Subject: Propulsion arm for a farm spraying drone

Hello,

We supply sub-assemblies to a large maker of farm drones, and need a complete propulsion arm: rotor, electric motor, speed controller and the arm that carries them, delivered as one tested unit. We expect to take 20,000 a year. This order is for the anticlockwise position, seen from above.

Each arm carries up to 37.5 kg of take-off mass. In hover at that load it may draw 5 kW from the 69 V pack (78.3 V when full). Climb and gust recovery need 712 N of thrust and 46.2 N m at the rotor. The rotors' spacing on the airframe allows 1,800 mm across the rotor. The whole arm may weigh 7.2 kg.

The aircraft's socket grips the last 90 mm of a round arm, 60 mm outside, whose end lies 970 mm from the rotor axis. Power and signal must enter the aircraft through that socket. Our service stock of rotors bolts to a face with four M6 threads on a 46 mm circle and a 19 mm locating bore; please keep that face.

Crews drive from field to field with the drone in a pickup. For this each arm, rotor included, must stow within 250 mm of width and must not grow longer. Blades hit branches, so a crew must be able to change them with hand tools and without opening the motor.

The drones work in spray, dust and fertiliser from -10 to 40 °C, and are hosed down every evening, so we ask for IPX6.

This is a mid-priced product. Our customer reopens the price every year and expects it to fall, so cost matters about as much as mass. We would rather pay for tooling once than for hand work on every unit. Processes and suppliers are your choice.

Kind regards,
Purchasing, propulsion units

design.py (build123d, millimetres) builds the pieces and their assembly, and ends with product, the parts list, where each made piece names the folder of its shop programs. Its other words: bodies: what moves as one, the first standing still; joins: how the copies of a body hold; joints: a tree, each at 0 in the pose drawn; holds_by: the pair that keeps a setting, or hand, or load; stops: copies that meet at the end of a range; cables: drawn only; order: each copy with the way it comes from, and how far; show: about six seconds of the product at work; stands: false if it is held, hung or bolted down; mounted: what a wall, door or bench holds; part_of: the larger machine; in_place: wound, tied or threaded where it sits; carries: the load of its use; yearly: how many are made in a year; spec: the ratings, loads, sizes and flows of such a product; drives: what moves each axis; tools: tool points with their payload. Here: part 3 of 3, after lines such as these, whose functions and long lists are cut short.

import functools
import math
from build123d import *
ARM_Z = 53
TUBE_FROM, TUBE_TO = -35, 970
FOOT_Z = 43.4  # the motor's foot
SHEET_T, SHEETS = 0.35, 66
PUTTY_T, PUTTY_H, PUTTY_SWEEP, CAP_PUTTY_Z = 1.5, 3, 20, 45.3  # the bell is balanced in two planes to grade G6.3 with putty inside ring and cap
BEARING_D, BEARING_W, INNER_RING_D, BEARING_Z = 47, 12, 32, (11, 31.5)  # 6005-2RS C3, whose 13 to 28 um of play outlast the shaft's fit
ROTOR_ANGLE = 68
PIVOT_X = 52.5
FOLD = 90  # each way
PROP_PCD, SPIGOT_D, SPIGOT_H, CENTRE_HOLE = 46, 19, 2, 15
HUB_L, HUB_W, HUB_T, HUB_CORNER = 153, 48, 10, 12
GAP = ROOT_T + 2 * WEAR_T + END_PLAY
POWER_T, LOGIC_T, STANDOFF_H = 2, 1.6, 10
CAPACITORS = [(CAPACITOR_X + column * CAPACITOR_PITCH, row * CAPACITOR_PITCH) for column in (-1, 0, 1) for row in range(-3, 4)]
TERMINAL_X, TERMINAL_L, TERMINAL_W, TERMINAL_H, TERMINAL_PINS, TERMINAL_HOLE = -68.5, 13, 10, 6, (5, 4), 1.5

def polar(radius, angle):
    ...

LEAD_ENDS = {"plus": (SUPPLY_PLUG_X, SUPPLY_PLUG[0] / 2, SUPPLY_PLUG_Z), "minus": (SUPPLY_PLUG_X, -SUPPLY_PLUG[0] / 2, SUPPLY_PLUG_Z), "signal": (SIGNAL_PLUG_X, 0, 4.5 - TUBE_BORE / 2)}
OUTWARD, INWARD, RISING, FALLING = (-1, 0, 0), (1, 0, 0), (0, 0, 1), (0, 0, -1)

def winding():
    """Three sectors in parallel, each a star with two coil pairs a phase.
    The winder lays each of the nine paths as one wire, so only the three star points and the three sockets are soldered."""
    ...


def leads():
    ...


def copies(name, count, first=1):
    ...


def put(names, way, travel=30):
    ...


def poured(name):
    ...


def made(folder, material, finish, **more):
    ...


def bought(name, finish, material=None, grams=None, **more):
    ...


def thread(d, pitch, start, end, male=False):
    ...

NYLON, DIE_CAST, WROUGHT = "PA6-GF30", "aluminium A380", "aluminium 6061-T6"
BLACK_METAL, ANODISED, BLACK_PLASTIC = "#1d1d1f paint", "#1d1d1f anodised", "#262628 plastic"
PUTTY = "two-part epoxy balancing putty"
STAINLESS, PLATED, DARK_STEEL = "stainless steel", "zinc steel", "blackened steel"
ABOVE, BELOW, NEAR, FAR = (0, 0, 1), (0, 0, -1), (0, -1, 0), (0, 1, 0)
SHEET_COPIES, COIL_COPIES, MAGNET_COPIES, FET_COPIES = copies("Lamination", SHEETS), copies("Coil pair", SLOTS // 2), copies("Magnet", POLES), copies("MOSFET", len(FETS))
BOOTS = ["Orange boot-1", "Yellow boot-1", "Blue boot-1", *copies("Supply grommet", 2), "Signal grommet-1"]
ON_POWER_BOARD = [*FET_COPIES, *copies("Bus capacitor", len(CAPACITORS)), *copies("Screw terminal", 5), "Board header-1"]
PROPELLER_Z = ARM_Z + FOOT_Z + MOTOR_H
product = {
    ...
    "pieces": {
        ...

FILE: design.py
        "Rotor cap": made("rotor_cap", WROUGHT, ANODISED),
        "Rotor ring": made("rotor_ring", "mild steel S235", BLACK_METAL),
        "Impeller": made("impeller", NYLON, "black plastic"),
        "Shaft": made("shaft", "stainless steel 420", "bright steel"),
        "Bearing spacer": made("bearing_spacer", "stainless steel 304", STAINLESS),
        "End washer": made("end_washer", "stainless steel 420", STAINLESS),
        "Motor base": made("motor_base", DIE_CAST, BLACK_METAL),
        "Bearing cover": made("bearing_cover", DIE_CAST, BLACK_METAL),
        "Lamination": made("lamination", "electrical steel M270-35A", DARK_STEEL),
        "Coil pair": made("coil_pair", "copper", "copper", flexible=True),  # enamelled wire
        "Lead holder": made("lead_holder", NYLON, "black plastic"),
        "Phase plug": made("phase_plug", NYLON, "black plastic"),
        "Plug gasket": made("plug_gasket", "foam", "black rubber"),  # closed-cell silicone foam
        "Motor mount": made("motor_mount", WROUGHT, "aluminium"),
        "Tube liner": made("tube_liner", WROUGHT, "aluminium"),
        "Mouth bung": made("mouth_bung", "silicone", "black rubber"),
        "Near guard": made("near_guard", NYLON, BLACK_PLASTIC),
        "Far guard": made("far_guard", NYLON, BLACK_PLASTIC),
        "Controller housing": made("controller_housing", DIE_CAST, BLACK_METAL),
        "Controller lid": made("controller_lid", DIE_CAST, BLACK_METAL),
        "Lid gasket": made("lid_gasket", "foam", "black rubber"),  # closed-cell silicone foam
        "Thermal pad": made("thermal_pad", "silicone", "#8fa6c4 plastic"),  # soft ceramic-filled gap pad, 5 W/mK
        "Lamp lens": made("lamp_lens", "PC", "white plastic"),
        "Lens gasket": made("lens_gasket", "foam", "black rubber"),  # closed-cell silicone foam
        "Orange boot": made("lead_boot", "silicone", "#d9801a plastic"),
        "Yellow boot": made("lead_boot", "silicone", "#d6c21a plastic"),
        "Blue boot": made("lead_boot", "silicone", "#1c5c9c plastic"),
        "Supply grommet": made("supply_grommet", "silicone", "black rubber"),
        "Signal grommet": made("signal_grommet", "silicone", "black rubber"),
        "Power board": made("power_board", "FR4", "green plastic"),
        "Logic board": made("logic_board", "FR4", "green plastic"),
        "Saddle": made("saddle", NYLON, BLACK_PLASTIC),
        "Strap": made("strap", DIE_CAST, BLACK_METAL),
        "Arm tube": bought("roll-wrapped carbon fibre tube 60 x 56 x 1005", "#202022 plastic", "carbon fibre", 560),
        "Stow strap": bought("polyester hook-and-loop strap, 25 x 1.5 x 610, orange", "#d9801a plastic", "PET", 12),
        "Magnet": bought("neodymium arc magnet N45SH, 23 x 10 x 2.7", "nickel", "neodymium", 4.6),  # north and south face inward by turns
        "Bearing outer ring": bought("BEARING 6005", "bright steel", "bearing steel 100Cr6", 52),  # 6005-2RS C3, with balls, grease and two rubber seals
        "Bearing inner ring": bought("BEARING 6005", "bright steel", "bearing steel 100Cr6", 28),
        "Wave washer": bought("wave spring washer for bearing 6005, 46.6 x 39.2 x 0.6, 90 N", "bright steel", "spring steel", 2.3, flexible=True),
        "Phase socket": bought("8 mm bullet cable socket, 200 A, 300 A peak, gold-plated", "brass", "copper", 4.4),
        "Phase pin": bought("8 mm bullet cable plug, 200 A, 300 A peak, gold-plated", "brass", "copper", 8),
        "Potting resin": bought("epoxy potting resin, class H", "black plastic", "epoxy", 20),
        "Disc spring": bought("disc spring DIN 2093 C, 28 x 14.2 x 0.8, stainless, 1.8 free, 600 N at 1.4", STAINLESS, "stainless spring steel 301", 2.9, flexible=True),
        **{f"{place} putty": bought(PUTTY, "#3a6ea5 plastic", "epoxy", grams) for place, grams in (("Ring", 0.2), ("Cap", 0.2), ("Hub", 1.9))},
        "Slot coat": bought("epoxy resin powder for slot insulation, class H, fused on 0.2 thick", "#2f7d5b plastic", "epoxy", 12),
        "Clamp screw": bought("ISO4762 M5x20", STAINLESS),
        "Lock screw": bought("ISO7380 M5x10", STAINLESS),
        "Guard washer": bought("ISO7089 M4", DARK_STEEL),
        "Guard screw": bought("ISO4762 M4x10", DARK_STEEL),
        "Keel screw": bought("TAPPING 2.9x13", STAINLESS),
        "Motor screw": bought("ISO4762 M6x18", STAINLESS),
        "Holder screw": bought("ISO7045 M3x8", STAINLESS),
        "Plug screw": bought("ISO7045 M3x30", STAINLESS),
        "Cover screw": bought("ISO7045 M3x8", STAINLESS),
        "End screw": bought("ISO4762 M4x12", STAINLESS),
        "Impeller insert": bought("INSERT M4x6", "brass"),
        "Impeller screw": bought("ISO10642 M4x10", PLATED),
        "Hub screw": bought("ISO4762 M6x30", PLATED),
        "Pivot washer": bought("ISO7089 M8", PLATED),
        "Spring washer": bought("spring lock washer M8, DIN 7980, square section, 8.1 x 12.7 x 2", PLATED, "spring steel", 1.2),
        "Pivot bolt": bought("ISO4762 M8x20", PLATED),
        "Lid screw": bought("ISO7045 M3x8", STAINLESS),
        "Lens screw": bought("ISO4762 M2x6", PLATED),
        "MOSFET": bought("MOSFET FDMT800150DC, 150 V 99 A, 6.5 mOhm, PQFN 8 x 8, cooled from its top", "black plastic", "epoxy", 0.25),
        "Bus capacitor": bought("polymer aluminium capacitor 82 uF 125 V, 3.5 A ripple, 105 C, 10 x 20", "#20242c plastic", "aluminium", 2.4),
        "Staking": bought("neutral-cure silicone staking compound", "white plastic", "silicone", 2),
        "Breather": bought("self-adhesive vent membrane on a polyester backing, 10 across, IP67", "white plastic", "PET", 0.05),
        "Screw terminal": bought("board screw terminal M5, 20 pins, 250 A, 13 x 10 x 6", "tin", "brass", 6.5, threads=[thread(5, 0.8, (0, 0, TERMINAL_H), (0, 0, 0))]),
        "Ring lug": bought("bare ring terminal 10 mm2, M5, narrow palm", "tin", "copper", 3.5),
        "Terminal washer": bought("spring lock washer M5, DIN 127 B, 5.1 x 9.2 x 1.2", PLATED, "spring steel", 0.36),
        "Terminal screw": bought("ISO7380 M5x8", STAINLESS),
        "Board screw": bought("ISO7045 M3x6", STAINLESS),
        "Standoff": bought("male-female hexagon standoff M3 x 10 + 6, 5.5 across flats, brass", "brass", "brass", 2.2,
                           threads=[thread(3, 0.5, (0, 0, -0.75), (0, 0, -6), male=True), thread(3, 0.5, (0, 0, STANDOFF_H), (0, 0, STANDOFF_H - 6))]),
        "Board header": bought("pin header 2x10, 2.54 mm pitch, surface mount", "black plastic", "PA6", 1.2),
        "Board socket": bought("low pin socket 2x10, 2.54 mm pitch, 5 high, surface mount", "black plastic", "PA6", 1.5),
        "Signal socket": bought("JST GH board socket, 4 poles, side entry", "white plastic", "PA6", 0.3),
        "Signal lead plug": bought("JST GH cable plug, 4 poles", "white plastic", "PA6", 0.1),
        "Controller screw": bought("ISO4762 M4x20", PLATED),
        "Saddle washer": bought("ISO7089 M4", STAINLESS),
        "Saddle screw": bought("ISO4762 M4x10", STAINLESS),
        "Strap insert": bought("INSERT M4x6", "brass"),
        "Strap washer": bought("spring lock washer M4, DIN 127 B, 4.1 x 7.6 x 0.9", STAINLESS, "stainless spring steel 301", 0.2),
        "Strap screw": bought("ISO7380 M4x14", STAINLESS),
        "Supply plug": bought("keyed anti-spark cable plug, 2 poles, 8 mm contacts, 250 A, 400 A peak", "black plastic", "PA6", 48),
        "Signal plug": bought("keyed cable plug, 4 poles: ground, PWM, CAN high, CAN low", "black plastic", "PA6", 3),
    },
    "bodies": {
        "arm": ["Arm tube-1"],
        "rotor": ["Rotor cap-1", "Rotor ring-1", "Shaft-1", "Bearing spacer-1", "End washer-1", *copies("End screw", 3), "Impeller-1", "Lower hub plate-1", "Upper hub plate-1", *MAGNET_COPIES,
                  "Ring putty-1", "Cap putty-1", "Hub putty-1",
                  *(c for name in ("Impeller insert", "Impeller screw", "Hub screw", "Wear washer", "Disc spring") for c in copies(name, 4)),
                  *(c for name in ("Bearing inner ring", "Pivot pin", "Thrust washer", "Pivot washer", "Spring washer", "Pivot bolt") for c in copies(name, 2))],
        "blade A": ["Blade-1", "Blade spar-1", "Blade bush-1"],
        "blade B": ["Blade-2", "Blade spar-2", "Blade bush-2"],
    },
    # Every machine screw goes in with medium thread locker, but for those of the terminals and of the lens, which it would craze. M4 on nylon get 0.6 N m, those of the straps 0.3.
    "joins": [
        ["Tube liner-1", "Arm tube-1", "glue"], ["Mouth bung-1", "Tube liner-1", "press"], ["Motor mount-1", "Arm tube-1", "clamp"],
        *([c, "Arm tube-1", "clamp"] for c in ("Saddle-1", "Strap-1", "Strap-2", "Stow strap-1")),
        *([a, b, "glue"] for a, b in zip(SHEET_COPIES, SHEET_COPIES[1:])),  # bonded in a stacking jig, and pressed to the stack's height
        *([c, "Motor base-1", "glue"] for c in SHEET_COPIES),
        ["Slot coat-1", SHEET_COPIES[SHEETS // 2], "glue"],  # it is fused to every sheet
        *([c, "Slot coat-1", "glue"] for c in COIL_COPIES),  # varnished and baked
        *([c, "Lead holder-1", "glue"] for c in copies("Phase socket", 3)),
        ["Potting resin-1", "Lead holder-1", "glue"],
        *([c, "Phase plug-1", "glue"] for c in copies("Phase pin", 3)),  # potted with their leads' ends
        *([c, "Motor base-1", "glue"] for c in copies("Bearing outer ring", 2)),
        *([c, "Shaft-1", "press"] for c in ("Bearing inner ring-1", "Bearing inner ring-2", "Rotor cap-1")),
        ["Rotor ring-1", "Rotor cap-1", "press"],  # and bonded with retaining compound, since the fit slackens in frost
        *([c, "Rotor ring-1", "glue"] for c in MAGNET_COPIES),
        ["Ring putty-1", "Rotor ring-1", "glue"], ["Cap putty-1", "Rotor cap-1", "glue"], ["Hub putty-1", "Lower hub plate-1", "glue"],
        *([c, "Lower hub plate-1", "press"] for c in copies("Pivot pin", 2)),
        *([f"{shot}-{k}", f"{inside}-{k}", "overmould"] for k in (1, 2) for shot, inside in (("Blade spar", "Blade bush"), ("Blade", "Blade spar"), ("Blade", "Blade bush"))),
        *([c, "Impeller-1", "press"] for c in copies("Impeller insert", 4)),  # knurled, and set with heat
        *([c, "Saddle-1", "press"] for c in copies("Strap insert", 4)),  # knurled, and set with heat
        *([c, "Controller housing-1", "press"] for c in BOOTS),
        *([c, "Power board-1", "solder"] for c in ON_POWER_BOARD),
        *(["Staking-1", c, "glue"] for c in copies("Bus capacitor", len(CAPACITORS))),
        ["Breather-1", "Controller lid-1", "glue"],
        *([c, "Logic board-1", "solder"] for c in ("Board socket-1", "Signal socket-1")),
        ["Signal lead plug-1", "Signal socket-1", "press"],  # it has a latch
        *([c, "Arm tube-1", "rests"] for c in ("Supply plug-1", "Signal plug-1")),  # in use they are plugged into the aircraft
    ],
    "joints": [
        {"name": "rotor", "type": "hinge", "on": "arm", "moves": "rotor", "at": [0, 0, ARM_Z + FOOT_Z + BEARING_Z[1]], "axis": [0, 0, 1]},
        *({"name": f"fold {name}", "type": "hinge", "on": "rotor", "moves": f"blade {name}", "at": [*polar(PIVOT_X, ROTOR_ANGLE + 180 * k), PROPELLER_Z + HUB_T + GAP / 2], "axis": [0, 0, 1],
           "range": [-FOLD, FOLD], "holds_by": [f"Wear washer-{k + 3}", f"Blade-{k + 1}"]} for k, name in enumerate("AB")),
    ],
    "stops": [{"joint": f"fold {name}", "at": end, "between": [f"Blade-{k + 1}", "Lower hub plate-1"]} for k, name in enumerate("AB") for end in (-FOLD, FOLD)],
    "drives": [{"joint": "rotor", "by": ["Coil pair-1", "Magnet-1"], "rated": 24, "peak": 46.2, "speed": 2358 * 6, "brake": False}],
    "tools": [{"on": "Lower hub plate-1", "at": [0, 0, PROPELLER_Z], "payload_kg": 37.5}],
    "carries": [{"on": ["Lower hub plate-1"], "newtons": 712, "way": [0, 0, 1]}],

    # Rails: the pack, 69 V (36 to 78.3), 100 A, 197 A at full thrust and 300 A for 3 s, by the supply plug and the plus and minus leads to the power board's terminals J1 and J2;
    #   its fuse, cell protection and isolator are the aircraft's; here two surge diodes clamp the bus at 129 V, under the 150 V of the switches, and the current sensors shut the bridge off.
    #   12 V 1 A from U4 on the power board, behind a resistor and a surge diode of its own, for the gate drivers and the lamp; 3.3 V 0.5 A from U5 beside it, for the current sensors and,
    #   by the header, for the logic board; there an isolated 5 V 0.2 A from U5 feeds the signal lead's side.
    # Motor: phases U, V, W (92 A in hover, 190 A at full thrust) from the bridge Q1 to Q36 (drivers U1 to U3) through terminals J3 to J5, the three phase leads and the phase plug to the winding.
    #   The controller ramps each start, so that the blades swing out gently and only lean on their stops.
    # Sensors: a Hall current sensor over each phase, the bus divider and two thermistors, all on the power board, reach the controller by the board header.
    # Throttle and status: the signal lead (ground, PWM, CAN high, CAN low) to J2 on the logic board, isolated from the pack. The motor has no brake or encoder; losing the throttle stops it.
    "cables": leads() + winding(),
    "order": [
        put("Arm tube-1", ABOVE), put("Tube liner-1", OUTWARD, 100), put("Motor mount-1", OUTWARD, 100),
        put(copies("Lock screw", 2), NEAR), put(copies("Clamp screw", 3), BELOW),
        {"group": "motor", "steps": [
            {"group": "stator", "steps": [*(put(c, ABOVE) for c in SHEET_COPIES), poured("Slot coat-1"), {"put": COIL_COPIES, "in_place": "wound"}]},  # surge-tested before it is fitted
            put("Motor base-1", ABOVE), put("@stator", ABOVE, 35),
            {"group": "holder", "steps": [put("Lead holder-1", ABOVE), put(copies("Phase socket", 3), ABOVE)]},  # the sockets are soldered to the winding first
            put("@holder", BELOW), put(copies("Holder screw", 3), BELOW), poured("Potting resin-1"),
            put(["Bearing outer ring-1", "Bearing inner ring-1"], BELOW), put("Bearing spacer-1", ABOVE), put("Wave washer-1", ABOVE), put(["Bearing outer ring-2", "Bearing inner ring-2"], ABOVE),
            {"group": "bell", "steps": [
                put("Rotor cap-1", ABOVE), put("Shaft-1", ABOVE, 55),
                {"group": "fan", "steps": [put("Impeller-1", ABOVE), put(copies("Impeller insert", 4), ABOVE)]}, put("@fan", BELOW, 50), put(copies("Impeller screw", 4), ABOVE),
                put("Rotor ring-1", BELOW, 40), put(MAGNET_COPIES, BELOW, 35), put("Ring putty-1", BELOW), {"put": ["Cap putty-1"], "path": [[*polar(-10, ROTOR_ANGLE + PUTTY_SWEEP / 2), 0], [0, 0, -50]]}]},
            put("@bell", ABOVE, 45), put("End washer-1", BELOW), put(copies("End screw", 3), BELOW), put("Bearing cover-1", BELOW), put(copies("Cover screw", 3), BELOW)]},
        put("@motor", ABOVE, 40), put(copies("Motor screw", 4), BELOW, 70),
        {"group": "controller", "steps": [
            put("Controller housing-1", NEAR), put("Lens gasket-1", NEAR), put("Lamp lens-1", NEAR), put(copies("Lens screw", 2), NEAR), put(BOOTS[:-1], OUTWARD), put(BOOTS[-1], OUTWARD), put("Thermal pad-1", FAR, 55),
            {"group": "power stage", "steps": [put("Power board-1", FAR), put(FET_COPIES + copies("Bus capacitor", len(CAPACITORS)), NEAR), put([*copies("Screw terminal", 5), "Board header-1"], FAR),
                                               poured("Staking-1")]},
            put("@power stage", FAR, 55), put([*copies("Board screw", 2), *copies("Standoff", 4)], FAR), put(copies("Ring lug", 5), FAR), put(copies("Terminal washer", 5), FAR), put(copies("Terminal screw", 5), FAR),
            {"group": "logic", "steps": [put("Logic board-1", FAR), put("Board socket-1", NEAR), put("Signal socket-1", FAR)]},
            put("@logic", FAR), put(copies("Board screw", 4, 3), FAR), put("Signal lead plug-1", OUTWARD, 10), put("Lid gasket-1", FAR),
            {"group": "lid", "steps": [put("Controller lid-1", FAR), put("Breather-1", NEAR)]}, put("@lid", FAR), put(copies("Lid screw", 4), FAR), put(copies("Controller screw", 4), NEAR, 60),
            {"group": "bracket", "steps": [put("Saddle-1", FAR), put(copies("Strap insert", 4), FAR)]}, put("@bracket", FAR), put(copies("Saddle washer", 4), FAR, 45), put(copies("Saddle screw", 4), FAR, 45)]},
        put("@controller", NEAR, 60), put(copies("Strap", 2), FAR, 45), put(copies("Strap washer", 4), FAR, 40), put(copies("Strap screw", 4), FAR, 45),
        # Each lead comes finished and tested, with bung, grommet and boot threaded on before its ends are crimped: the lugs pass the controller's wall, and the plugs pass liner and tube.
        *({"put": [name], "path": [[0, 0, -z], [TUBE_FROM - x - 80, 0, 0]]} for name, (x, _, z) in (("Supply plug-1", LEAD_ENDS["plus"]), ("Signal plug-1", LEAD_ENDS["signal"]))),
        put("Mouth bung-1", OUTWARD),
        {"group": "plug", "steps": [put("Phase plug-1", ABOVE), put(copies("Phase pin", 3), ABOVE), put("Plug gasket-1", ABOVE)]},
        {"put": ["@plug"], "path": [[0, 0, -16], [-60, 0, 0]]}, put(copies("Plug screw", 2), BELOW, 40),
        put("Near guard-1", NEAR, 90), put("Far guard-1", FAR, 90), put("Guard washer-1", NEAR), put(["Guard screw-1", "Keel screw-1"], NEAR, 80),
        put("Guard washer-2", FAR), put(["Guard screw-2", "Keel screw-2"], FAR, 80),
        {"group": "propeller", "steps": [
            put("Lower hub plate-1", ABOVE), put(copies("Pivot pin", 2), BELOW, 35), put(copies("Wear washer", 2), ABOVE),
            *(step for k in (1, 2) for step in ({"group": f"blade {k}", "steps": [put(f"{name}-{k}", ABOVE) for name in ("Blade bush", "Blade spar", "Blade")]}, put(f"@blade {k}", ABOVE, 40))),
            put(copies("Wear washer", 2, 3), ABOVE), put(copies("Thrust washer", 2), ABOVE), put(copies("Disc spring", 2), ABOVE), put(copies("Disc spring", 2, 3), ABOVE),
            put("Upper hub plate-1", ABOVE), put(copies("Pivot washer", 2), ABOVE), put(copies("Spring washer", 2), ABOVE), put(copies("Pivot bolt", 2), ABOVE), put("Hub putty-1", BELOW)]},
        put("@propeller", ABOVE), put(copies("Hub screw", 4), ABOVE, 50),
        put("Stow strap-1", INWARD, 150),
    ],
    "show": [{"move": {"fold A": FOLD, "fold B": -FOLD}, "seconds": 1.2}, {"move": {"fold A": 0, "fold B": 0}, "seconds": 1.2}, {"light": True, "seconds": 0.3},
             {"move": {"rotor": 1440}, "seconds": 3.5, "steady": True}],
    # The rating is IPX6, which has no figure for dust
    "spec": {"grams": 6480, "volts": 69, "watts": 5000, "ip": 56, "mates": [["Rotor cap-1", f"PCD {PROP_PCD}"]],
             "loads": [{"joint": "rotor", "newton_metres": 46.2}, {"on": "Lower hub plate-1", "newtons": 712, "way": [0, 0, 1], "at": [0, 0, PROPELLER_Z]}]},
}
